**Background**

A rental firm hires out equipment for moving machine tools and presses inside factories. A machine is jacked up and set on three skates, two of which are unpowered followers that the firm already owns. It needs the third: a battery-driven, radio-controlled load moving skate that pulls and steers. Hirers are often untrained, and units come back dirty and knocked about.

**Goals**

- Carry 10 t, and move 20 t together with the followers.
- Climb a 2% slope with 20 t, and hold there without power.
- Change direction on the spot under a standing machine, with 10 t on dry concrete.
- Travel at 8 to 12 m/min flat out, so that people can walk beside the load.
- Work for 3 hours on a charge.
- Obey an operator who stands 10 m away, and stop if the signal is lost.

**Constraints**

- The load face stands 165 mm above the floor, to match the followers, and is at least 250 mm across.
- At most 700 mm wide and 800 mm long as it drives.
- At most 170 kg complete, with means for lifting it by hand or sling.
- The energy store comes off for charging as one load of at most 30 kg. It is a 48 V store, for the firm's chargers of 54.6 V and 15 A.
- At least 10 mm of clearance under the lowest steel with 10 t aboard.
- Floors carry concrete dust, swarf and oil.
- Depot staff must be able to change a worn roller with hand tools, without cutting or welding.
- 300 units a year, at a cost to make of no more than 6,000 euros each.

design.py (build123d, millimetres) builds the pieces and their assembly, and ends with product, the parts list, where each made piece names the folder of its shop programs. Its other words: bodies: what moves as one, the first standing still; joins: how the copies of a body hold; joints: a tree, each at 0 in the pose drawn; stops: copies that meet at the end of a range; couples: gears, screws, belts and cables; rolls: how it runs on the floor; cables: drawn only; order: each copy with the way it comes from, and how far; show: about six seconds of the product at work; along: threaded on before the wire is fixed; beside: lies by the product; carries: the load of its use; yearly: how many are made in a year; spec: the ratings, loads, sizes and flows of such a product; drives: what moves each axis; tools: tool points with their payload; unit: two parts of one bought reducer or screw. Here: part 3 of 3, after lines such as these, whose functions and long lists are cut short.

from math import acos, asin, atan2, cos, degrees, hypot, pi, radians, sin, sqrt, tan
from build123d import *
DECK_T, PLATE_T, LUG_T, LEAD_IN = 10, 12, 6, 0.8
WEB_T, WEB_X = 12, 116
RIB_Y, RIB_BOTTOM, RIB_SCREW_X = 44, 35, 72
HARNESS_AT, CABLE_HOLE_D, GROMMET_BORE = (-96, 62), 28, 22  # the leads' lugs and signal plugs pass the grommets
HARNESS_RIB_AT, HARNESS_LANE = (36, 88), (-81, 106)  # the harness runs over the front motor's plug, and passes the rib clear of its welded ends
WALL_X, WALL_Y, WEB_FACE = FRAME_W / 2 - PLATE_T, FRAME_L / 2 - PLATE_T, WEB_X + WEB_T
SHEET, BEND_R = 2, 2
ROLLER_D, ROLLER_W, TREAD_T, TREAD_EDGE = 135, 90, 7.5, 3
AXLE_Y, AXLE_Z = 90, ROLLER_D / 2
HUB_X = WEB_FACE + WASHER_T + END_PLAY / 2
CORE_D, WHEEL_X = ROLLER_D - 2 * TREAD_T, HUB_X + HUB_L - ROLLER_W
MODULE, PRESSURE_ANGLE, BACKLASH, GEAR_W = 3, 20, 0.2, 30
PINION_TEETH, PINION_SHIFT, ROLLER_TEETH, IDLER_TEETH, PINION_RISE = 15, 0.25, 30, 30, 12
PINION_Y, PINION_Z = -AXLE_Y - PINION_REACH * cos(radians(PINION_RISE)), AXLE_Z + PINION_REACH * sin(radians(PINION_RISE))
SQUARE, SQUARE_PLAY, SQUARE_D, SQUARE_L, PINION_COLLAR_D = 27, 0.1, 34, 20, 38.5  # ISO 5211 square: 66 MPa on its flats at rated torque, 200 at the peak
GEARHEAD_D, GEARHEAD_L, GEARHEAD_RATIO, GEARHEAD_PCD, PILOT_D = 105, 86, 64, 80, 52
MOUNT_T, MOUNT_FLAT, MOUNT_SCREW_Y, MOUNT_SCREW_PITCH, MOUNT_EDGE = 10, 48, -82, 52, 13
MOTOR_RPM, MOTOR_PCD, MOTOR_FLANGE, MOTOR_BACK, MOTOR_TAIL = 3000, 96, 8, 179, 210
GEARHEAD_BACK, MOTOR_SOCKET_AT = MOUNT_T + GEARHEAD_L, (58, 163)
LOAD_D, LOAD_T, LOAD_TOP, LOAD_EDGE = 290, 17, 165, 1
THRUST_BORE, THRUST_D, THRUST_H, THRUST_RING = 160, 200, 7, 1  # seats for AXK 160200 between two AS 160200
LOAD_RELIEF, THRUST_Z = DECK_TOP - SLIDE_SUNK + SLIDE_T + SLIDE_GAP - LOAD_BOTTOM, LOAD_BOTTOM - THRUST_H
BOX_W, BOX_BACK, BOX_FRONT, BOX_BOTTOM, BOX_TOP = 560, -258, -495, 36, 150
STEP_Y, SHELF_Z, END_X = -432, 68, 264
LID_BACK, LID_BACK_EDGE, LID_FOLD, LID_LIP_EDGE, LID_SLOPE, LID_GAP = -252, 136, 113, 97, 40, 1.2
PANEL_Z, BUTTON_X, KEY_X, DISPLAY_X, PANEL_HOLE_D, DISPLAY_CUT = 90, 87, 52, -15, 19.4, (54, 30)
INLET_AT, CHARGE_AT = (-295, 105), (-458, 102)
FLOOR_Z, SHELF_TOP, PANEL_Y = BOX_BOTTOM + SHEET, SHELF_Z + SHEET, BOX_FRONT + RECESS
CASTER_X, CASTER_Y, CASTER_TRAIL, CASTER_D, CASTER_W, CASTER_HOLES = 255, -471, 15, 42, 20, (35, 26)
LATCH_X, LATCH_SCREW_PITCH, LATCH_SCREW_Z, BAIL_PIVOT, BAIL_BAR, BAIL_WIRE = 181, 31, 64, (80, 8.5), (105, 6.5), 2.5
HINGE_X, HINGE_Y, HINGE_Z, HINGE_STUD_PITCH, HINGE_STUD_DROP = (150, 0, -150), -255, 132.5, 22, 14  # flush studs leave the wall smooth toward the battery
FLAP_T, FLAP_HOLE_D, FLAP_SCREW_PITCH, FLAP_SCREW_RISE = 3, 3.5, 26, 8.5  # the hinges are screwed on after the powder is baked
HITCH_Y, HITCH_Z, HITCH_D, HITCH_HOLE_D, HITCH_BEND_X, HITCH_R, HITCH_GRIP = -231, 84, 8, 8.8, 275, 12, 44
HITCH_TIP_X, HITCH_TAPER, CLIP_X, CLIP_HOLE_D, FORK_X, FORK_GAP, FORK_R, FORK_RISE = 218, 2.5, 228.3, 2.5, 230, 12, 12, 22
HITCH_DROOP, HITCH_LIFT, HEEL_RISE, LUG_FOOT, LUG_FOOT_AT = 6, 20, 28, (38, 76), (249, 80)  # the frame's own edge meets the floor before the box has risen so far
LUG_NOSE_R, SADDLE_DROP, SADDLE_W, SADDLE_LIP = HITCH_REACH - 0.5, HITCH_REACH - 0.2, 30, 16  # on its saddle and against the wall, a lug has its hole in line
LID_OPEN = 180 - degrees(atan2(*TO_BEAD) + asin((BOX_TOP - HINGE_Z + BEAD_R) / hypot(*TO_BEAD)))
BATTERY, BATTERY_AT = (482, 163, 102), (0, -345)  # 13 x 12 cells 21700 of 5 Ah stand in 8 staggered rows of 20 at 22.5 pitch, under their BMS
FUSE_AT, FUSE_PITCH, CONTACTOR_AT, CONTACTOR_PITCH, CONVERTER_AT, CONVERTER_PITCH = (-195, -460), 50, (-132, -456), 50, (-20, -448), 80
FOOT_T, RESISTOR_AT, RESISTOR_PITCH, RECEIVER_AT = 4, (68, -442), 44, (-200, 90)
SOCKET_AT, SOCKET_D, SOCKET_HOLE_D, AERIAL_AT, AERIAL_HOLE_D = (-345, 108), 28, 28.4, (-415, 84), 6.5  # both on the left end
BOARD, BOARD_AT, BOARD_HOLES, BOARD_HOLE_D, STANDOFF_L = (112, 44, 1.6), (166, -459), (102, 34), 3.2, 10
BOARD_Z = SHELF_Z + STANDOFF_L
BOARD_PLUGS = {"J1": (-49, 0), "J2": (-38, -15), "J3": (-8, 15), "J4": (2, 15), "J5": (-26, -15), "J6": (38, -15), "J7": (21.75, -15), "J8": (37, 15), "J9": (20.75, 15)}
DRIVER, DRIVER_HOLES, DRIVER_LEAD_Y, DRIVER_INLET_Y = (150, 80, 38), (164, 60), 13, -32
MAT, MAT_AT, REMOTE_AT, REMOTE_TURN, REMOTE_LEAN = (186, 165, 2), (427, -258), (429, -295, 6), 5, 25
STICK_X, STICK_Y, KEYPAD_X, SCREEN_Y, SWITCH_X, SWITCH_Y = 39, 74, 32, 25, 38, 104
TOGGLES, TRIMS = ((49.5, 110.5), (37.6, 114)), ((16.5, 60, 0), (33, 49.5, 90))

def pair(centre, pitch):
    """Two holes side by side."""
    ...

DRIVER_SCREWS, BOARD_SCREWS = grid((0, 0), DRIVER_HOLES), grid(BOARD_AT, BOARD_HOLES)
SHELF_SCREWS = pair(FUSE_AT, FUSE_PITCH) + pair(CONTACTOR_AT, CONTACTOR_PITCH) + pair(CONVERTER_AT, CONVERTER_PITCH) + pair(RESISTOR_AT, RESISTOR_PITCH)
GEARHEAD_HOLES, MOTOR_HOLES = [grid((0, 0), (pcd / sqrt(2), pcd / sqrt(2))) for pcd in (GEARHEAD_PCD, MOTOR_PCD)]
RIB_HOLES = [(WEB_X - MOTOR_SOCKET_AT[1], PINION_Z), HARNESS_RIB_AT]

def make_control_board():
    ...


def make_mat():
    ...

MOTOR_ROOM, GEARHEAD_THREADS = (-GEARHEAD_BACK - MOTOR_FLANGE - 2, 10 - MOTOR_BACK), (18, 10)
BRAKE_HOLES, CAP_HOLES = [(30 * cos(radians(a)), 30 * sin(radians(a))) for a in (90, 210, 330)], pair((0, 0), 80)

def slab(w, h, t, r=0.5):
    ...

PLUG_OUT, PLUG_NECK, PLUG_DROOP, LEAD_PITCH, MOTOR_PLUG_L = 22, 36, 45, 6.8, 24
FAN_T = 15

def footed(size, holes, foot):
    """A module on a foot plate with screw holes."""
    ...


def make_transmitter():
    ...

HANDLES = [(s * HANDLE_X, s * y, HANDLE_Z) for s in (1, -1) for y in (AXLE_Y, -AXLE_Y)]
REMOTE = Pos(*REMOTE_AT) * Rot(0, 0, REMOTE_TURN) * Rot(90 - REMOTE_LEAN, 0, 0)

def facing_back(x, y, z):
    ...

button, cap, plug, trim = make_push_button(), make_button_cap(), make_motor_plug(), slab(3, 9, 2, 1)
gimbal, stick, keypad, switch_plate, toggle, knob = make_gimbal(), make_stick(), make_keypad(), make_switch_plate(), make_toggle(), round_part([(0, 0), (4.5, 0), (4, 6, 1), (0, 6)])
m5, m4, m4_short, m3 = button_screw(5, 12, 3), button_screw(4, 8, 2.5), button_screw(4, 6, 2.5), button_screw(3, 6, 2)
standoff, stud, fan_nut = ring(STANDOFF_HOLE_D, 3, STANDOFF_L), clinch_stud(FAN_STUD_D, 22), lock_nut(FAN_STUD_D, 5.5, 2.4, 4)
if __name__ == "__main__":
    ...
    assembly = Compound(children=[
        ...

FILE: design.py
        Pos(*FUSE_AT, SHELF_TOP) * footed((40, 22, 22), pair((0, 0), FUSE_PITCH), (60, 22)),  # Main fuse-1
        Pos(*CONTACTOR_AT, SHELF_TOP) * footed((40, 40, 50), pair((0, 0), CONTACTOR_PITCH), (60, 20)),  # Contactor-1
        Pos(*CONVERTER_AT, SHELF_TOP) * footed((70, 26, 24), pair((0, 0), CONVERTER_PITCH), (90, 20)),  # Converter-1
        Pos(*RESISTOR_AT, SHELF_TOP) * footed((28, 14, 14), pair((0, 0), RESISTOR_PITCH), (54, 14)),  # Precharge resistor-1
        *[Pos(x, y, SHELF_TOP + FOOT_T) * m4 for x, y in SHELF_SCREWS],  # Module screw
        *[Pos(x, y, RIB_BOTTOM + FOOT_T) * m4 for x, y in DRIVER_SCREWS],  # Module screw
        facing_back(RECEIVER_AT[0], BOX_FRONT + SHEET, RECEIVER_AT[1]) * slab(37, 23, 13, 2),  # Receiver-1
        Pos(*BOARD_AT, BOARD_Z) * make_control_board(),  # Control board-1
        *[Pos(x, y, SHELF_Z) * standoff for x, y in BOARD_SCREWS],  # Standoff
        *[Pos(x, y, BOARD_Z + BOARD[2]) * m3 for x, y in BOARD_SCREWS],  # Board screw
        Pos(*MAT_AT, 0) * make_mat(),  # Mat-1
        REMOTE * make_transmitter(),  # Transmitter-1
        *[REMOTE * Pos(s * STICK_X, STICK_Y) * gimbal for s in (1, -1)],  # Gimbal
        *[REMOTE * Pos(s * STICK_X, STICK_Y) * stick for s in (1, -1)],  # Stick
        *[REMOTE * Pos(s * KEYPAD_X, SCREEN_Y) * keypad for s in (1, -1)],  # Keypad
        *[REMOTE * Pos(s * SWITCH_X, SWITCH_Y) * Rot(0, 0, 90 + 90 * s) * switch_plate for s in (1, -1)],  # Switch plate
        *[REMOTE * Pos(s * 8.5, SWITCH_Y + 1) * knob for s in (1, -1)],  # Knob
        *[REMOTE * Pos(s * x, y, -15) * Rot(0, 0, -s * degrees(atan2(10, 34))) * Rot(-90, 0, 0) * toggle for x, y in TOGGLES for s in (1, -1)],  # Toggle
        *[REMOTE * Pos(s * x, y) * Rot(0, 0, turn) * trim for x, y, turn in TRIMS for s in (1, -1)],  # Trim switch
        REMOTE * Pos(0, 129, -10) * Rot(-90, 0, 0) * slab(26, 12, 0.8, 4),  # Aerial cap-1
        REMOTE * Pos(0, SCREEN_Y) * slab(48, 26, 0.8, 1),  # Transmitter screen-1
        REMOTE * Pos(0, 85) * slab(26, 27, 0.8, 6),  # Power panel-1
    ])


# ---------------------------------------------------------------- product

def copies(name, *numbers):
    return [f"{name}-{n}" for n in numbers]


def first(name, count):
    return copies(name, *range(1, count + 1))


def made(name, material, finish, **more):
    return {name: {"folder": name.lower().replace(" ", "_"), "material": material, "finish": finish, **more}}


def bought(name, what, finish=None, material=None, grams=None, **more):
    given = {"finish": finish, "material": material, "grams": grams}
    return {name: {"bought": what, **{k: v for k, v in given.items() if v}, **more}}


def thread(male, d, pitch, start, end):
    return {"male": male, "d": d, "pitch": pitch, "from": start, "to": end}


def bore_thread(d, pitch, z0, z1, x=0, y=0):
    return thread(False, d, pitch, [x, y, z0], [x, y, z1])


def put(what, way, travel):
    return {"put": [what] if isinstance(what, str) else what, "from": list(way), "travel": travel}


def start(what):
    return {"put": [what] if isinstance(what, str) else what}


def hinge(name, on, at, axis, **more):
    return {"name": name, "type": "hinge", "on": on, "moves": name, "at": list(at), "axis": list(axis), **more}


def lead(body, d, *corners, colour="black"):
    """A cable along straight runs, with a bend of 3.2 diameters at each corner."""
    points, through = [Vector(c) for c in corners], []
    ways = [(b - a).normalized() for a, b in zip(points, points[1:])]
    through.append((points[0], ways[0]))
    for corner, before, after in zip(points[1:], ways, ways[1:]):
        reach = 3.2 * d * tan(radians(before.get_angle(after)) / 2)
        through += [(corner - before * reach, before), (corner + after * reach, after)]
    through.append((points[-1], ways[-1]))
    kept = [(p, w) for k, (p, w) in enumerate(through) if k == 0 or (p - through[k - 1][0]).length > 0.5]
    on = lambda p: body if isinstance(body, str) else body[p.X > -FORK_X]
    return {"d": d, "finish": f"{colour} rubber", "through": [[on(p), [round(v, 1) for v in p], [round(v, 3) for v in w]] for p, w in kept]}


def to_board(plug, d, z, *corners):
    """A lead that runs at height z to a plug of the control board and drops into it."""
    x, y = BOARD_AT[0] + BOARD_PLUGS[plug][0], BOARD_AT[1] + BOARD_PLUGS[plug][1]
    run = [(x if a is None else a, y if b is None else b, z if c is None else c) for a, b, c in corners]
    return lead("box", d, *run, (x, y, z), (x, y, BOARD_Z + BOARD[2]))

def harness_lead(k, d, colour):
    """The lower, middle or upper lead from the box's plug, under the left saddle, past the front motor's tail and over its plug to the driver."""
    way, x, y, z = Vector(0, cos(radians(PLUG_DROOP)), -sin(radians(PLUG_DROOP))), HARNESS_AT[0] - 2.5, HITCH_Y - 9, HARNESS_AT[1] + k * LEAD_PITCH
    neck = Vector(-END_X - SHEET - PLUG_OUT, *SOCKET_AT) + way * PLUG_NECK + Vector(0, -way.Z, way.Y) * k * LEAD_PITCH
    low = HITCH_Z - SADDLE_DROP - LUG_T - 5 + (k - 1) * LEAD_PITCH
    lane, high, inlet, level, stagger = HARNESS_LANE[0], HARNESS_LANE[1] + k * LEAD_PITCH, HARNESS_RIB_AT[0], HARNESS_RIB_AT[1] + k * LEAD_PITCH, 1.5 * k
    inside = [(x, -WALL_Y - 3 - stagger, z), (x, lane - 30 - stagger, high), (x, lane, high), (MOTOR_LEAD_X + stagger, lane, high), (inlet - 28 + stagger, lane, level),
              (inlet, lane, level), (inlet, DRIVER_INLET_Y, level)]
    return lead(("box", "frame"), d, neck, neck + way * ((low - neck.Z) / way.Z), (neck.X, y, low), (-210, y, low), (-145, y, z), (x, y, z), *inside, colour=colour)


UP, DOWN, FRONT, BACK, X_AXIS = (0, 0, 1), (0, 0, -1), (0, -1, 0), (0, 1, 0), (1, 0, 0)
S355, S235, DC01, GEAR_STEEL = "structural steel S355", "mild steel S235", "steel DC01", "case-hardening steel 16MnCr5"
RED, GREY, BLACK, STEEL = "#c4161c paint", "#39424b paint", "blackened steel", "steel"
MOTOR = "brushless motor 48 V 1000 W 3000 rpm, 105 flange, with Hall sensors, thermistor and keyed hybrid socket"
GEARBOX = "planetary gearbox 64:1 in three stages, 105 frame, 200 N m lasting and 600 N m peak, hollow output for a 27 square"
BRAKE, NEEDLES = "spring-applied brake 24 V 12 W, 4 N m", "needle roller bearing NK 35/30"
CASTER, LATCH, LID_HINGE = "swivel castor 42 x 20 with top plate", "toggle latch with sprung wire bail, 1 mm take-up", "torque hinge 40 mm, 1.5 N m"
TRANSMITTER, THRUST = "2.4 GHz radio transmitter with two sticks, 4 AA cells", "needle thrust bearing AXK 160200 with two washers AS 160200"
STOP, START = "latching stop button 19 mm, normally closed, 24 V 5 A", "push button 19 mm, normally open, 24 V"
DISPLAY, PANEL_THREAD = "battery charge display 48 V, snap-in", [thread(True, 19, 1, [0, 0, 0], [0, 0, -12])]
FLAP_THREADS = [thread(False, 3, 0.5, [x, LID_BACK - SHEET - HINGE_Y, z], [x, LID_BACK - SHEET - HINGE_Y - FLAP_T, z]) for x, z in pair((0, FLAP_SCREW_RISE), FLAP_SCREW_PITCH)]
GEARHEAD_TAPS = [bore_thread(10, 1.5, -MOUNT_T, -MOUNT_T - GEARHEAD_THREADS[0], *at) for at in GEARHEAD_HOLES] + [bore_thread(5, 0.8, -GEARHEAD_BACK, GEARHEAD_THREADS[1] - GEARHEAD_BACK, *at) for at in MOTOR_HOLES]
MOTOR_TAPS = [bore_thread(4, 0.7, -MOTOR_BACK, 9.2 - MOTOR_BACK, *at) for at in BRAKE_HOLES + CAP_HOLES] + [thread(True, 20, 1, *[[MOTOR_SOCKET_AT[0] + u, 0, -MOTOR_SOCKET_AT[1]] for u in (8, 0)])]
SIDE_NAMES, OUT = ("right", "left"), ((1, 0, 0), (-1, 0, 0))
ROLLERS = ("right drive", "right roller", "left drive", "left roller")
ROLLER_AT = [(s * (WHEEL_X + ROLLER_W / 2), s * y, AXLE_Z) for s in (1, -1) for y in (-AXLE_Y, AXLE_Y)]
RATIO, RATED, PEAK = GEARHEAD_RATIO * ROLLER_TEETH / PINION_TEETH, 360, 1080
CASTER_PARTS = ("Caster plate", "Caster fork", "Caster axle", "Caster hub", "Caster tyre")
REMOTE_PARTS = ["Transmitter-1", "Transmitter screen-1", "Power panel-1", "Aerial cap-1", *first("Toggle", 4), *first("Trim switch", 4), *[c for n in ("Gimbal", "Stick", "Keypad", "Switch plate", "Knob") for c in first(n, 2)]]
BOX_PARTS = [c for name, count in (
    ("Tray", 1), ("Box front", 1), ("Fan end", 1), ("Inlet end", 1), ("Lug foot", 2), ("Box lug", 2), ("Hitch pin", 2), ("Spring clip", 2), ("Hinge leaf", 3), ("Hinge stud", 6), ("Hinge nut", 6),
    ("Latch body", 2), ("Latch screw", 4), ("Latch nut", 4), ("Caster plate", 2), ("Caster screw, thread lock", 8), ("Clinch nut", 20), ("Stop button", 1), ("Stop button cap", 1),
    ("Start button", 1), ("Start button cap", 1), ("Key switch", 1), ("Panel nut", 4), ("Charge display", 1), ("Display window", 1), ("Charge socket", 1),
    ("Box socket", 1), ("Socket nut", 1), ("Box plug", 1), ("Aerial", 1), ("Aerial nut", 1), ("Fan", 1), ("Fan stud", 4), ("Fan nut", 4), ("Battery pad", 2),
    ("Battery", 1), ("Battery strap", 2), ("Strap screw, thread lock", 4), ("Precharge resistor", 1), ("Main fuse", 1), ("Contactor", 1), ("Converter", 1), ("Module screw", 8),
    ("Receiver", 1), ("Control board", 1), ("Standoff", 4), ("Board screw", 4)) for c in first(name, count)]


def of(n, *names):
    return [f"{name}-{n}" for name in names]


def both_ends(n, name):
    return copies(name, 2 * n - 1, 2 * n)


def all_four(n, name):
    return copies(name, *range(4 * n - 3, 4 * n + 1))


def roller_steps(n):
    out, inward, away = OUT[n > 2], OUT[n <= 2], 9 if n <= 2 else -9
    return [
        {"group": f"wheel {n}", "steps": [start(f"Wheel core-{n}"), {"put": [f"Tread-{n}"], "in_place": "poured"}]},  # moulded round the core
        {"group": f"roller {n}", "steps": [
            start(f"Gear hub-{n}"), put(f"Wheel key-{n}", (0, ROLLER_AT[n - 1][1] / AXLE_Y, 0), 20), put(f"@wheel {n}", out, 100),
            put(f"Needle bearing-{2 * n - 1}", inward, 40), put(f"Needle bearing-{2 * n}", out, 40), put(f"Lip seal-{2 * n - 1}", inward, 10), put(f"Lip seal-{2 * n}", out, 10)]},
        {"put": [f"@roller {n}"], "path": [[0, away, -4], [0, 0, -150]]},
        put(both_ends(n, "Thrust washer"), DOWN, 90), put(f"Axle-{n}", out, 190), put(f"Axle keeper-{n}", out, 30), put(f"Keeper bolt, thread lock-{n}", out, 30)]


def gear_steps(n):
    """One side's gears, each rolled into mesh with the one before, and the pan that shuts them in."""
    out, inward, s = OUT[n - 1], OUT[2 - n], OUT[n - 1][0]
    return [
        put(f"Inner pinion bearing-{n}", out, 20),
        {"group": f"pinion {n}", "steps": [start(f"Pinion bracket-{n}"), put(f"Outer pinion bearing-{n}", out, 20), put(both_ends(n, "Bracket dowel"), inward, 20), put(f"Pinion-{n}", inward, 50)]},
        {"put": [f"@pinion {n}"], "path": [[34 * s, 0, 0], [0, 0, -130]]}, put(all_four(n, "Bracket screw, thread lock"), inward, 120),
        *roller_steps(2 * n - 1),
        {"group": f"idler {n}", "steps": [start(f"Idler gear-{n}"), put(f"Idler bearing-{n}", out, 35)]},
        {"put": [f"@idler {n}"], "path": [[0, 9 * s, 0], [0, 0, -130]]}, put(both_ends(4 + n, "Thrust washer"), DOWN, 90),
        {"put": [f"Idler pin-{n}"], "path": [[73 * s, 0, 0], [0, 0, -100]]}, put(f"Idler washer-{n}", inward, 30), put(f"Idler nut, thread lock-{n}", inward, 30),
        *roller_steps(2 * n),
        {"group": f"pan {n}", "steps": [start(f"Gear pan-{n}"), put(f"Gear shield-{n}", UP, 20)]}, put(f"@pan {n}", DOWN, 120), put(all_four(n, "Pan screw, thread lock"), DOWN, 20)]


def motor_steps(n):
    out, inward, s = OUT[n - 1], OUT[2 - n], OUT[n - 1][0]
    return [
        {"group": f"gearmotor {n}", "steps": [
            start(of(n, "Motor housing", "Motor stator", "Motor rotor")), put(of(n, "Gearhead", "Gearhead input", "Gearhead shaft"), out, 25), put(all_four(n, "Motor screw"), inward, 120),
            put(of(n, "Motor brake", "Brake disc"), inward, 30), put(copies("Brake screw", 3 * n - 2, 3 * n - 1, 3 * n), inward, 35), put(f"Brake cap-{n}", inward, 40), put(both_ends(n, "Cap screw"), inward, 45),
            put(f"Motor plate-{n}", out, 15), put(all_four(n, "Gearhead screw, thread lock"), out, 30)]},
        {"put": [f"@gearmotor {n}"], "path": [[-(SQUARE_L + 0.5) * s, 0, 0], [0, 12 * s, 0], [0, 0, -130]]},
        put(both_ends(n, "Mount screw, thread lock"), inward, 30), {"put": [f"Motor plug-{n}"], "path": [[0, 9 * s, 0], [0, 0, -110]]}]


FRAME_STEPS = [
    start("Deck-1"), put("Bearing boss-1", DOWN, 70), put(first("Tie plate", 2), DOWN, 120), put(first("Inner web", 2), DOWN, 120), put(first("Cross rib", 2), DOWN, 120),
    put("End wall-1", FRONT, 30), put("Deck bead-1", FRONT, 20), put("Front doubler-1", FRONT, 20), put("End wall-2", BACK, 30), put("Rear doubler-1", BACK, 20),
    put("Side wall-1", OUT[0], 30), put("Side wall-2", OUT[1], 30), put(first("Saddle", 2), FRONT, 30), put(first("Fork plate", 4), FRONT, 30),
    *[step for n in (1, 2) for step in (put(both_ends(n, "Corner bead"), OUT[n - 1], 10), put(both_ends(n, "Handle"), OUT[n - 1], 30), put(all_four(n, "Handle lug"), OUT[n - 1], 30))],
    {"put": first("Lug bead", 16), "in_place": "poured"}]  # weld metal
BOX_STEPS = [
    start("Tray-1"), put(first("Clinch nut", 8), UP, 10), put(copies("Clinch nut", *range(9, 21)), DOWN, 10), put(first("Hinge stud", 6), FRONT, 15), put(first("Standoff", 4), DOWN, 15),
    {"group": "front", "steps": [start("Box front-1"), put(first("Latch nut", 4), BACK, 10)]}, put("@front", FRONT, 30),
    {"group": "fan end", "steps": [start("Fan end-1"), put(first("Fan stud", 4), OUT[0], 30)]}, put("@fan end", UP, 120),
    put("Inlet end-1", UP, 120), put(first("Lug foot", 2), BACK, 20), put(first("Box lug", 2), BACK, 30),
    *[put(of(n, *CASTER_PARTS), DOWN, 30) for n in (1, 2)], put(copies("Caster screw, thread lock", 1, 3, 5, 7), DOWN, 80),
    {"put": copies("Caster screw, thread lock", 2, 4, 6, 8), "path": [[0, 0, -10], [0, -40, 0]]},
    put("Fan-1", OUT[1], 25), put(first("Fan nut", 4), OUT[1], 10),
    put(of(1, "Stop button", "Stop button cap"), FRONT, 40), put(of(1, "Start button", "Start button cap"), FRONT, 40), put("Key switch-1", FRONT, 40), put(first("Panel nut", 3), BACK, 32),
    put(of(1, "Charge display", "Display window"), FRONT, 25), put("Charge socket-1", OUT[1], 35), put("Panel nut-4", OUT[0], 30),
    put("Box socket-1", OUT[1], 30), put("Socket nut-1", OUT[0], 25), put("Aerial-1", OUT[1], 15), put("Aerial nut-1", OUT[0], 12),
    put(of(1, "Main fuse", "Contactor", "Converter", "Precharge resistor", "Control board"), UP, 90), put(first("Module screw", 8) + first("Board screw", 4), UP, 12),
    put("Receiver-1", UP, 60), put(first("Battery pad", 2), UP, 120), put("Battery-1", UP, 120), put(first("Battery strap", 2), UP, 120), put(first("Strap screw, thread lock", 4), UP, 12),
    *[put(of(n, "Hinge leaf", "Hinge flap"), BACK, 15) for n in (1, 2, 3)], put(first("Hinge nut", 6), BACK, 12),
    {"group": "lid", "steps": [start("Lid-1"), put(first("Latch keeper", 2), FRONT, 15)]}, put("@lid", UP, 60), put(first("Flap screw", 6), BACK, 10),
    *[put(of(n, "Latch body", "Latch bail"), FRONT, 25) for n in (1, 2)], put(first("Latch screw", 4), FRONT, 12)]

BATTERY_FRONT, SLOT_X, MOTOR_LEAD_X = BATTERY_AT[1] - BATTERY[1] / 2, 10 - END_X, RIB_HOLES[0][0]  # leads run in the slot between the battery and the left end

product = {
    "name": "Radio-controlled electric load moving skate",
    "yearly": 300,
    "pieces": {
        **made("Deck", S355, RED), **made("Side wall", S355, RED), **made("End wall", S355, RED), **made("Front doubler", S355, RED), **made("Rear doubler", S355, RED),
        **made("Inner web", S355, RED), **made("Cross rib", S355, RED), **made("Bearing boss", S355, RED), **made("Saddle", S355, RED),
        **made("Tie plate", S355, RED), **made("Fork plate", S355, RED), **made("Handle", S355, RED), **made("Handle lug", S355, RED), **made("Cover strip", DC01, GREY),
        **made("Axle", GEAR_STEEL, BLACK), **made("Axle keeper", S355, BLACK), **made("Thrust washer", "phosphor bronze", "bronze"),
        **made("Gear hub", GEAR_STEEL, STEEL), **made("Wheel core", S355, "#55595c paint"),
        **made("Tread", "TPU", "#3f4f2a plastic"),
        **made("Idler gear", GEAR_STEEL, STEEL), **made("Idler pin", GEAR_STEEL, STEEL), **made("Pinion", GEAR_STEEL, STEEL), **made("Pinion bracket", S355, BLACK),
        **made("Motor plate", S355, BLACK), **made("Gear pan", DC01, GREY), **made("Gear shield", DC01, GREY), **made("Driver plate", "aluminium 5052-H32", "aluminium"),
        **made("Load plate", "steel C45", "black paint"), **made("Centre pin", "steel C45", BLACK), **made("Retainer", S355, "zinc steel"), **made("Slide ring", "acetal (POM)", "black plastic"),
        **made("Tray", DC01, GREY), **made("Box front", DC01, GREY), **made("Fan end", DC01, GREY), **made("Inlet end", DC01, GREY), **made("Lid", DC01, GREY),
        **made("Lug foot", S355, GREY), **made("Box lug", S355, GREY), **made("Hitch pin", "stainless steel 304", "stainless steel"),
        **made("Battery strap", DC01, "zinc steel"), **made("Battery pad", "foam", "black rubber"), **made("Control board", "FR4", "green"),
        **made("Mat", "rubber EPDM", "#7c7d86 rubber"),
        # Weld metal that shows is listed as pieces
        **bought("Deck bead", "MAG welding wire G3Si1, laid as the fillet along the deck's front", RED, S355),
        **bought("Corner bead", "MAG welding wire G3Si1, laid as the seam at a corner", RED, S355), **bought("Lug bead", "MAG welding wire G3Si1, laid as the fillet round a lug's foot", RED, S355),
        # Screws named with thread lock get the medium grade; the others get the weak grade, to come out for service.
        **bought("Cover screw", "ISO7380 M5x12", "stainless steel"), **bought("Keeper bolt, thread lock", "ISO4017 M10x16", "zinc steel"), **bought("Clamp bolt, thread lock", "ISO4017 M6x16"),
        **bought("Motor screw", "ISO4762 M5x16"), **bought("Centre screw, thread lock", "ISO10642 M6x25", "stainless steel"), **bought("Dowel", "ISO2338 6x20", BLACK),
        **bought("Pin screw, thread lock", "ISO4762 M6x30"),  # class 12.9, tightened to 12 N m
        **bought("Gearhead screw, thread lock", "ISO10642 M10x25"), **bought("Mount screw, thread lock", "ISO4762 M10x20"), **bought("Bracket screw, thread lock", "ISO10642 M8x25"),
        **bought("Bracket dowel", "ISO2338 8x35"), **bought("Idler washer", "ISO7089 M20"), **bought("Idler nut, thread lock", "ISO4032 M20x1.5"), **bought("Pan screw, thread lock", "ISO7380 M6x12"),
        **bought("Hinge stud", "STUD M4x10", GREY), **bought("Hinge nut", "ISO10511 M4"), **bought("Flap screw", "ISO7380 M3x5", BLACK), **bought("Latch nut", "CLINCH M3"), **bought("Latch screw", "ISO7380 M3x6", BLACK), **bought("Caster screw, thread lock", "ISO7380 M4x6", BLACK), **bought("Strap screw, thread lock", "ISO7380 M4x6"),
        **bought("Module screw", "ISO7380 M4x8"), **bought("Board screw", "ISO7380 M3x6"), **bought("Clinch nut", "CLINCH M4", GREY), **bought("Standoff", "STANDOFF M3x10"),
        **bought("Fan stud", "STUD M3x22", GREY), **bought("Fan nut", "ISO10511 M3"), **bought("Aerial nut", "ISO4035 M6"),
        **bought("Wheel key", "parallel key DIN 6885 A 20 x 12 x 45", STEEL, "steel C45"),
        **bought("Needle bearing", NEEDLES, STEEL, "bearing steel 100Cr6", 110), **bought("Idler bearing", NEEDLES, STEEL, "bearing steel 100Cr6", 110),
        **bought("Inner pinion bearing", "full-complement drawn cup needle bearing FY-3512, static rating 40 kN or more", STEEL, "bearing steel 100Cr6", 32),
        **bought("Outer pinion bearing", "closed full-complement drawn cup needle bearing MFY-3512, static rating 40 kN or more", STEEL, "bearing steel 100Cr6", 42),
        **bought("Lip seal", "shaft seal G 35 x 45 x 4", "green rubber", "rubber NBR", 5), **bought("Swivel bush", "wrapped bronze bush 60 x 65 x 25", "bronze", "phosphor bronze"),
        **bought("Thrust bearing seat", THRUST, STEEL, "bearing steel 100Cr6", 335), **bought("Thrust bearing ring", THRUST, STEEL, "bearing steel 100Cr6", 89),
        **bought("Grommet", "cable grommet for a 28 hole in 12 mm plate", "black rubber", "rubber EPDM"), **bought("Wall grommet", "cable grommet for a 28 hole in 6 mm plate", "black rubber", "rubber EPDM"),
        **bought("Spring clip", "R-clip DIN 11024, wire 2", "zinc steel", "spring steel", flexible=True),
        **bought("Gearhead input", GEARBOX, STEEL, GEAR_STEEL, 50),
        **bought("Gearhead", GEARBOX, BLACK, "alloy steel 42CrMo4", 2900, threads=GEARHEAD_TAPS), **bought("Gearhead shaft", GEARBOX, STEEL, GEAR_STEEL, 1400),
        **bought("Motor housing", MOTOR, "black paint", "aluminium 6063-T6", 800, threads=MOTOR_TAPS), **bought("Motor stator", MOTOR, "copper", "electrical steel M270-35A", 1500),
        **bought("Motor rotor", MOTOR, STEEL, "steel C45", 900), **bought("Motor brake", BRAKE, "zinc steel", "steel C45", 550), **bought("Brake disc", BRAKE, "brown plastic", "bakelite", 50),
        **bought("Brake cap", "tail cap for a motor with 105 flange", "black paint", "aluminium A380", 130), **bought("Brake screw", "ISO4762 M4x30"), **bought("Cap screw", "ISO4762 M4x35"),
        **bought("Caster plate", CASTER, BLACK, DC01), **bought("Caster fork", CASTER, BLACK, DC01), **bought("Caster axle", CASTER, "zinc steel", S235),
        **bought("Caster hub", CASTER, "light grey plastic", "PA6"), **bought("Caster tyre", CASTER, "#3a3633 plastic", "TPU"),
        **bought("Latch body", LATCH, GREY, DC01, 40), **bought("Latch bail", LATCH, "#5d646b paint", "spring steel"), **bought("Latch keeper", "weld-on keeper for a toggle latch", GREY, DC01),
        **bought("Hinge leaf", LID_HINGE, GREY, DC01), **bought("Hinge flap", LID_HINGE, GREY, DC01, threads=FLAP_THREADS),
        **bought("Stop button", STOP, "black plastic", "PA6", 18, threads=PANEL_THREAD), **bought("Stop button cap", STOP, "stainless steel", "stainless steel 304", 4),
        **bought("Start button", START, "black plastic", "PA6", 18, threads=PANEL_THREAD), **bought("Start button cap", START, "stainless steel", "stainless steel 304", 4),
        **bought("Key switch", "key switch 19 mm, 60 V 3 A", "chrome", "zinc", 35, threads=PANEL_THREAD),
        **bought("Panel nut", "panel nut M19 x 1", "nickel", "brass C360", threads=[bore_thread(19, 1, 0, 3)]),
        **bought("Charge display", DISPLAY, "black plastic", "ABS", 25), **bought("Display window", DISPLAY, "#74777a plastic", "acrylic"),
        **bought("Charge socket", "capped charging socket 54.6 V 15 A", "black plastic", "PA6", 25, threads=PANEL_THREAD),
        **bought("Box socket", "keyed hybrid panel socket, 2 x 80 A and 8 signal poles", "nickel", "zinc", 60, threads=[thread(True, SOCKET_D, 1, [0, 0, 0], [0, 0, -12]), thread(True, 26, 1, [0, 0, 12], [0, 0, 3])]),
        **bought("Socket nut", "panel nut M28 x 1", "nickel", "brass C360", threads=[bore_thread(SOCKET_D, 1, 0, 3)]),
        **bought("Box plug", "keyed angled hybrid plug with cable clamp, 2 x 80 A and 8 signal poles", "black plastic", "PA6", 80, threads=[bore_thread(26, 1, 4, 12)]),
        **bought("Motor plug", "keyed hybrid plug with cable clamp, 3 x 40 A lasting and 8 signal poles", "black plastic", "PA6", 45, threads=[bore_thread(20, 1, 0, 8)]),
        **bought("Aerial", "stub antenna 2.4 GHz, M6 bulkhead", "black plastic", "ABS", 8, threads=[thread(True, 6, 1, [0, 0, 0], [0, 0, -10])]),
        **bought("Fan", "fan 50 x 50 x 15, 24 V 2 W", "black plastic", "PBT-GF30", 28),
        **bought("Battery", "lithium battery pack 48 V 60 Ah with BMS protection and thermistor", "blue plastic", "ABS", 15000),
        **bought("Motor driver", "dual-channel brushless motor driver 48 V, 2 x 80 A peak, sealed, with enable input and motor temperature inputs", "aluminium", "aluminium 6063-T6", 850),
        **bought("Main fuse", "fuse holder with 80 A main fuse and 3 A tap, 58 V", "black plastic", "PA6", 60),
        **bought("Contactor", "DC contactor 48 V 100 A with mirror contact, coil 24 V 5 W", "black plastic", "PA6", 190),
        **bought("Precharge resistor", "precharge resistor 47 ohm 25 W with blocking diode", "aluminium", "aluminium 6063-T6", 20),
        **bought("Converter", "DC-DC converter 48 V to 24 V 2.5 A", "aluminium", "aluminium 6063-T6", 90),
        **bought("Receiver", "2.4 GHz radio receiver 5 V with fail-safe and antenna socket", "black plastic", "ABS", 10),
        # The transmitter is one bought unit with its own cells; its sticks, knobs and switches are drawn fixed
        **bought("Transmitter", TRANSMITTER, "white plastic", "ABS", 380), **bought("Gimbal", TRANSMITTER, "black plastic", "ABS"), **bought("Stick", TRANSMITTER, "aluminium", "aluminium 6061-T6"),
        **bought("Keypad", TRANSMITTER, "#4fa5a5 plastic", "ABS"), **bought("Switch plate", TRANSMITTER, "grey plastic", "ABS"), **bought("Knob", TRANSMITTER, "black plastic", "ABS"),
        **bought("Toggle", TRANSMITTER, "chrome", "brass C360"), **bought("Transmitter screen", TRANSMITTER, "#2f4438 plastic", "acrylic"), **bought("Power panel", TRANSMITTER, "#66748a plastic", "ABS"),
        **bought("Trim switch", TRANSMITTER, "light grey plastic", "ABS"), **bought("Aerial cap", TRANSMITTER, "#8e90a0 plastic", "ABS"),
    },
    "bodies": {
        "frame": ["Deck-1"],
        **{name: of(n, "Gear hub", "Wheel key", "Wheel core", "Tread") + both_ends(n, "Needle bearing") + both_ends(n, "Lip seal") for n, name in enumerate(ROLLERS, 1)},
        **{f"{side} idler": of(n, "Idler gear", "Idler bearing") for n, side in enumerate(SIDE_NAMES, 1)},
        **{f"{side} pinion": of(n, "Gearhead shaft", "Pinion") for n, side in enumerate(SIDE_NAMES, 1)},
        **{f"{side} rotor": of(n, "Motor rotor", "Gearhead input", "Brake disc") for n, side in enumerate(SIDE_NAMES, 1)},
        "load plate": of(1, "Load plate", "Centre pin", "Dowel", "Centre screw, thread lock", "Retainer", "Thrust bearing ring", "Clamp bolt, thread lock") + first("Pin screw, thread lock", 4),
        **{f"handle {n}": of(n, "Handle") for n in range(1, 5)},
        "box": BOX_PARTS,
        "lid": ["Lid-1", *first("Hinge flap", 3), *first("Flap screw", 6), *first("Latch keeper", 2)],
        **{f"{side} latch": of(n, "Latch bail") for n, side in enumerate(SIDE_NAMES, 1)},
        **{f"{side} caster swivel": of(n, "Caster fork", "Caster axle") for n, side in enumerate(SIDE_NAMES, 1)},
        **{f"{side} caster wheel": of(n, "Caster hub", "Caster tyre") for n, side in enumerate(SIDE_NAMES, 1)},
    },
    "joins": [
        # MAG fillet welds of the frame, which is tacked and welded in a jig on two dummy axles
        *[[part, "Deck-1", "weld"] for part in ["Bearing boss-1", "Deck bead-1", *[c for name in ("End wall", "Inner web", "Cross rib", "Tie plate") for c in first(name, 2)]]],
        *[[*of(n, "Tie plate", "Side wall"), "weld"] for n in (1, 2)], ["Front doubler-1", "End wall-1", "weld"], ["Rear doubler-1", "End wall-2", "weld"],
        *[[a, b, "weld"] for a in first("Cross rib", 2) for b in [*first("Inner web", 2), "Bearing boss-1"]],
        *[[a, b, "weld"] for a in first("End wall", 2) for b in first("Inner web", 2) + first("Side wall", 2)],
        *[[part, "End wall-1", "weld"] for part in first("Fork plate", 4) + first("Saddle", 2)], *[[part, f"Saddle-{n}", "weld"] for n in (1, 2) for part in both_ends(n, "Fork plate")],
        *[[part, f"Side wall-{n}", "weld"] for n in (1, 2) for part in both_ends(n, "Corner bead") + all_four(n, "Handle lug")],
        *[[part, f"Handle lug-{n}", "weld"] for n in range(1, 9) for part in both_ends(n, "Lug bead")], *[[*of(n, "Gear shield", "Gear pan"), "weld"] for n in (1, 2)],
        # TIG stitch welds of box and lid
        *[[part, "Tray-1", "weld"] for part in ["Box front-1", "Fan end-1", "Inlet end-1", *first("Lug foot", 2)]], *[[part, "Box front-1", "weld"] for part in ("Fan end-1", "Inlet end-1")],
        *[[*of(n, "Box lug", "Lug foot"), "weld"] for n in (1, 2)], *[[part, "Lid-1", "weld"] for part in first("Latch keeper", 2)],
        *[[part, "Tray-1", "press"] for part in first("Clinch nut", 20) + first("Standoff", 4) + first("Hinge stud", 6)], *[[part, "Driver plate-1", "press"] for part in all_four(6, "Clinch nut")],
        *[[part, "Box front-1", "press"] for part in first("Latch nut", 4)], *[[part, "Fan end-1", "press"] for part in first("Fan stud", 4)],
        *[[part, f"Gear hub-{n}", "press"] for n in range(1, 5) for part in [f"Wheel core-{n}", *both_ends(n, "Needle bearing"), *both_ends(n, "Lip seal")]],
        *[[f"Tread-{n}", f"Wheel core-{n}", "overmould"] for n in range(1, 5)], *[[*of(n, "Idler bearing", "Idler gear"), "press"] for n in (1, 2)],
        *[[*of(n, *parts), "press"] for n in (1, 2) for parts in (("Inner pinion bearing", "Inner web"), ("Outer pinion bearing", "Pinion bracket"))],
        *[[part, f"Pinion bracket-{n}", "press"] for n in (1, 2) for part in both_ends(n, "Bracket dowel")],
        ["Swivel bush-1", "Bearing boss-1", "press"], ["Dowel-1", "Centre pin-1", "press"],
        *[[f"Grommet-{n}", f"Cross rib-{rib}", "snap"] for n, rib in enumerate((1, 1, 2), 1)], ["Wall grommet-1", "Front doubler-1", "snap"],
        *[[*of(n, "Spring clip", "Hitch pin"), "snap"] for n in (1, 2)],
        ["Transmitter-1", "Mat-1", "rests"], ["Charge display-1", "Box front-1", "snap"], ["Display window-1", "Charge display-1", "glue"],  # the display comes with its window bonded in
        ["Receiver-1", "Box front-1", "glue"], *[[part, "Tray-1", "glue"] for part in first("Battery pad", 2)],  # double-sided tape, and the foam's own adhesive
    ],
    "joints": [
        *[hinge(name, "frame", at, X_AXIS) for name, at in zip(ROLLERS, ROLLER_AT)],
        *[hinge(f"{side} idler", "frame", (s * (HUB_X + GEAR_W / 2), 0, AXLE_Z), X_AXIS) for s, side in zip((1, -1), SIDE_NAMES)],
        *[hinge(f"{side} pinion", "frame", (s * WEB_X, s * PINION_Y, PINION_Z), X_AXIS) for s, side in zip((1, -1), SIDE_NAMES)],
        *[hinge(f"{side} rotor", "frame", (0, s * PINION_Y, PINION_Z), X_AXIS) for s, side in zip((1, -1), SIDE_NAMES)],
        hinge("load plate", "frame", (0, 0, THRUST_Z + THRUST_H / 2), UP),
        *[hinge(f"handle {n}", "frame", at, FRONT if at[0] > 0 else BACK, range=[0, 180], slack=True, holds_by="hand") for n, at in enumerate(HANDLES, 1)],
        # The floor holds the box, through its casters; it pitches down only over a dip or when the skate is lifted
        hinge("box", "frame", (0, HITCH_Y, HITCH_Z), OUT[1], range=[-HITCH_DROOP, HITCH_LIFT], holds_by="load"),
        # A bail is held by its lever, which goes over centre inside the latch; freed, it hangs down
        *[hinge(f"{side} latch", "box", (s * LATCH_X, BOX_FRONT - BAIL_PIVOT[1], BAIL_PIVOT[0]), X_AXIS, range=[0, 150], holds_by=of(n, "Latch bail", "Latch body")) for n, (s, side) in enumerate(zip((1, -1), SIDE_NAMES), 1)],
        # All three hinges hold the lid, with 4.5 N m against the 3 N m of its weight; one is named
        hinge("lid", "box", (0, HINGE_Y, HINGE_Z), OUT[1], range=[0, round(LID_OPEN, 1)], after={"right latch": 60, "left latch": 60}, holds_by=of(1, "Hinge flap", "Hinge leaf")),
        *[hinge(f"{side} caster swivel", "box", (s * CASTER_X, CASTER_Y, SHELF_Z - 10), UP) for s, side in zip((1, -1), SIDE_NAMES)],
        *[hinge(f"{side} caster wheel", f"{side} caster swivel", (s * CASTER_X, CASTER_Y - CASTER_TRAIL, CASTER_D / 2), X_AXIS) for s, side in zip((1, -1), SIDE_NAMES)],
    ],
    # Both lugs stop the box, and both end walls bear the shut lid; one of each is named
    "stops": [{"joint": "box", "at": -HITCH_DROOP, "between": ["Box lug-1", "Saddle-1"]}, {"joint": "box", "at": HITCH_LIFT, "between": ["Box lug-1", "End wall-1"]},
              {"joint": "lid", "at": 0, "between": ["Lid-1", "Fan end-1"]}, {"joint": "lid", "at": round(LID_OPEN, 1), "between": ["Lid-1", "Deck bead-1"]}],
    "couples": [couple for n, side in enumerate(SIDE_NAMES, 1) for couple in (
        {"follows": f"{side} pinion", "drive": f"{side} drive", "ratio": -ROLLER_TEETH / PINION_TEETH, "between": [f"Pinion-{n}", f"Gear hub-{2 * n - 1}"]},
        {"follows": f"{side} rotor", "drive": f"{side} pinion", "ratio": GEARHEAD_RATIO, "between": of(n, "Gearhead input", "Gearhead shaft"), "unit": True},
        {"follows": f"{side} idler", "drive": f"{side} drive", "ratio": -ROLLER_TEETH / IDLER_TEETH, "between": [f"Idler gear-{n}", f"Gear hub-{2 * n - 1}"]},
        {"follows": f"{side} roller", "drive": f"{side} idler", "ratio": -IDLER_TEETH / ROLLER_TEETH, "between": [f"Gear hub-{2 * n}", f"Idler gear-{n}"]})],
    # 1000 W at 3000 rpm is 3.18 N m; through 128:1 at 88% that is 360 N m a side and 9.9 m/min. The driver's 75 A a channel sets the peak, three times that.
    # The gearbox then gives 183 and 550 N m, and takes 256 from the brake. Spinning on the spot under 10 t on dry concrete takes 670 to 880 N m a side.
    "drives": [{"joint": f"{side} drive", "by": of(n, "Motor stator", "Motor rotor"), "rated": RATED, "peak": PEAK, "speed": round(6 * MOTOR_RPM / RATIO), "brake": True} for n, side in enumerate(SIDE_NAMES, 1)],
    "rolls": {"along": [0, 1, 0], "wheels": [[name, f"Tread-{n}"] for n, name in enumerate(ROLLERS, 1)] + [[f"{side} caster wheel", f"Caster tyre-{n}"] for n, side in enumerate(SIDE_NAMES, 1)]},
    "tools": [{"on": "Load plate-1", "at": [0, 0, LOAD_TOP], "payload_kg": 10000}],
    "carries": [{"on": ["Load plate-1"], "newtons": 98100}],
    "beside": ["Mat-1", *REMOTE_PARTS],
    # Supply rails
    #   48 V, 60 A: battery, 80 A fuse, contactor, box socket, motor driver, on silicone leads of 10 mm2. The driver gives 75 A a motor only at low speed.
    #   54.6 V, 15 A: charging socket to the battery's own protection, on a flat twin lead.
    #   48 V, 3 A tap: key switch, then converter, charge display and the precharge resistor, which fills the driver's capacitors past the open contactor
    #     (1.2 A at most, too little to turn a motor). The board closes the contactor only when the driver reports 90% of the battery's volts.
    #   24 V, 2.5 A: converter to board J1; fan on J6 (0.1 A).
    #   24 V behind the stop button on J2: brakes on J3 and J4 (0.5 A each), contactor coil on J5 (0.2 A) and the driver's enable input on J9. Stop drops all four.
    #   5 V, 0.5 A, made on the board: controller, receiver on J8, serial line to the driver on J9, and start button on J7.
    #     The contactor's mirror contact lies in series with that button, so a welded contactor bars the next start.
    # No lead fits another's place on the board: J1 is JST VH, J2 Micro-Fit, J5 JST XA, J6 KK 254, J7 JST PH; JST XH has two pins for the brakes, three on J8, four on J9.
    # The harness from the box's plug has two power leads and an 8-core lead for serial line, enable and both brakes.
    # Each motor has one hybrid lead from its plug to the driver: three phases of 4 mm2, Hall lines, thermistor and the brake pair.
    # All are finished and tested leads, with one plug each: their lugs and signal plugs go through the grommets, and onto the driver before its plate goes up.
    # A lead of two or more cores is drawn as one
    "cables": [
        lead("box", 7, (-205, BATTERY_FRONT - 6, 84), (-205, -449, 84), colour="red"),
        lead("box", 7, (-180, -460, 92), (-180, -460, 114.5), (-152, -460, 114.5), colour="red"),
        lead("box", 7, (-152, -442, 110), (SLOT_X, -442, 110), (SLOT_X, SOCKET_AT[0] - 13, 110), colour="red"),
        lead("box", 7, (SLOT_X, SOCKET_AT[0], SOCKET_AT[1] - 13), (SLOT_X, SOCKET_AT[0], 60), (SLOT_X, -284, 60)),
        lead("box", 4, (-240, *CHARGE_AT), (-225, *CHARGE_AT), (-225, BATTERY_FRONT - 4, CHARGE_AT[1])),
        lead("box", 2.5, (57, -455, 83), (57, -449, 83), colour="red"),
        lead("box", 2.5, (75, -442, 84), (75, -442, 114), (-112, -442, 114), colour="red"),
        lead("box", 3, (-112, -470, 109), (BUTTON_X, -470, 109), (BUTTON_X, -470, 98.5)),
        lead("box", 2.5, (-195, -460, 92), (-195, -460, 128), (KEY_X, -460, 128), (KEY_X, -460, 98.5), colour="red"),
        lead("box", 2.5, (KEY_X, -455, PANEL_Z), (KEY_X, -444, PANEL_Z), (15, -444, PANEL_Z), colour="red"),
        lead("box", 2.5, (-45, -450, 94), (-45, -450, 105), (-45, BATTERY_FRONT - 4, 105)),
        lead("box", 3, (DISPLAY_X, -469, 85), (DISPLAY_X, -461, 85)),
        to_board("J1", 3, 106, (5, -452, 94), (5, -452, None), (80, -452, None)),
        to_board("J2", 3, 112, (-BUTTON_X, -466, 98.5), (-BUTTON_X, -466, None), (100, -466, None)),
        to_board("J5", 3, 117, (-112, None, None)),
        to_board("J7", 3, 122, (BUTTON_X, -462, 98.5), (BUTTON_X, -462, None)),
        to_board("J6", 3, 114, (END_X - FAN_T, None, None)),
        to_board("J8", 3, 128, (-205, -480, 98), (-205, -468, 98), (-205, -468, None), (None, -468, None)),
        *[to_board(plug, 3, z, (x, SOCKET_AT[0], SOCKET_AT[1] + 13), (x, SOCKET_AT[0], None), (x, None, None)) for plug, x, z in (("J3", -249, 132), ("J4", -253, 136), ("J9", -257, 140))],
        lead("box", 2, (-256, *AERIAL_AT), (-248, *AERIAL_AT), (-248, -484, AERIAL_AT[1]), (RECEIVER_AT[0] - 18.5, -484, AERIAL_AT[1])),
        harness_lead(-1, 7, "black"), harness_lead(0, 6, "grey"), harness_lead(1, 7, "red"),
        *[lead("frame", 9, (s * MOTOR_LEAD_X, s * (PINION_Y + MOTOR_SOCKET_AT[0] + MOTOR_PLUG_L), PINION_Z), (s * MOTOR_LEAD_X, -s * DRIVER_LEAD_Y, PINION_Z), (s * 50, -s * DRIVER_LEAD_Y, PINION_Z), colour="orange") for s in (1, -1)],
        *[lead("frame", 3, (s * (WEB_X - MOTOR_BACK + 13), s * PINION_Y, PINION_Z - 38.5), (s * (WEB_X - MOTOR_BACK - 12), s * PINION_Y, PINION_Z - 38.5), (s * (WEB_X - MOTOR_BACK - 20), s * PINION_Y, PINION_Z - 35)) for s in (1, -1)],
    ],
    # The frame is welded, milled for the swivel and painted first, and lies deck down on trestles to get its drives; the box is coated after its last weld.
    # Each gear case is packed with 0.4 kg of gear grease before its pan goes on; more goes in under the cover strip.
    "order": [
        *FRAME_STEPS, put("Swivel bush-1", UP, 40), put(first("Grommet", 2) + ["Wall grommet-1"], FRONT, 20), put("Grommet-3", BACK, 20),
        *gear_steps(1), *gear_steps(2), *motor_steps(1), *motor_steps(2),
        put(of(1, "Thrust bearing seat", "Thrust bearing ring"), UP, 20), put("Slide ring-1", UP, 20),
        {"group": "swivel", "steps": [start("Centre pin-1"), put("Dowel-1", UP, 20), put("Load plate-1", UP, 20), put("Centre screw, thread lock-1", UP, 30), put(first("Pin screw, thread lock", 4), DOWN, 35)]},
        put("@swivel", UP, 50), put("Retainer-1", DOWN, 100), put("Clamp bolt, thread lock-1", DOWN, 100),
        {"group": "driver", "steps": [start("Driver plate-1"), put(all_four(6, "Clinch nut"), DOWN, 10), put("Motor driver-1", UP, 20), put(all_four(3, "Module screw"), UP, 12)]},
        put("@driver", DOWN, 80), put(all_four(3, "Pan screw, thread lock"), DOWN, 20),
        put(first("Cover strip", 2), UP, 20), put(first("Cover screw", 4), UP, 20),
        {"group": "box", "steps": BOX_STEPS}, put("@box", FRONT, 60),
        put("Hitch pin-1", OUT[0], 70), put("Hitch pin-2", OUT[1], 70), put(first("Spring clip", 2), UP, 45), put("Box plug-1", OUT[1], 15),
        put("Mat-1", OUT[0], 50), put(REMOTE_PARTS, UP, 30),
    ],
    "show": [
        {"move": {"roll": 350}, "seconds": 2.2},
        {"move": {"load plate": 180, "right caster swivel": 180, "left caster swivel": 180}, "seconds": 1.2},
        {"move": {"roll": 0}, "seconds": 2.2},
        {"move": {"right latch": 60, "left latch": 60, "handle 1": 90, "handle 2": 90}, "seconds": 0.5},
        {"move": {"lid": 100}, "seconds": 1},
    ],
    "spec": {"size": [None, None, LOAD_TOP], "grams": 151000, "volts": 48, "run_hours": 3,
             "loads": [{"on": "Load plate-1", "newtons": round(2000 * PEAK / AXLE_Z), "way": [0, 1, 0]}, {"joint": "right drive", "newton_metres": PEAK},  # peak pull and torque
                       {"on": "Handle-1", "newtons": 3340, "way": [0, 0, 1]}, {"on": "Cover strip-1", "newtons": 200, "way": [0, 0, -1]}]},  # four times half the skate on one handle; a hand
}
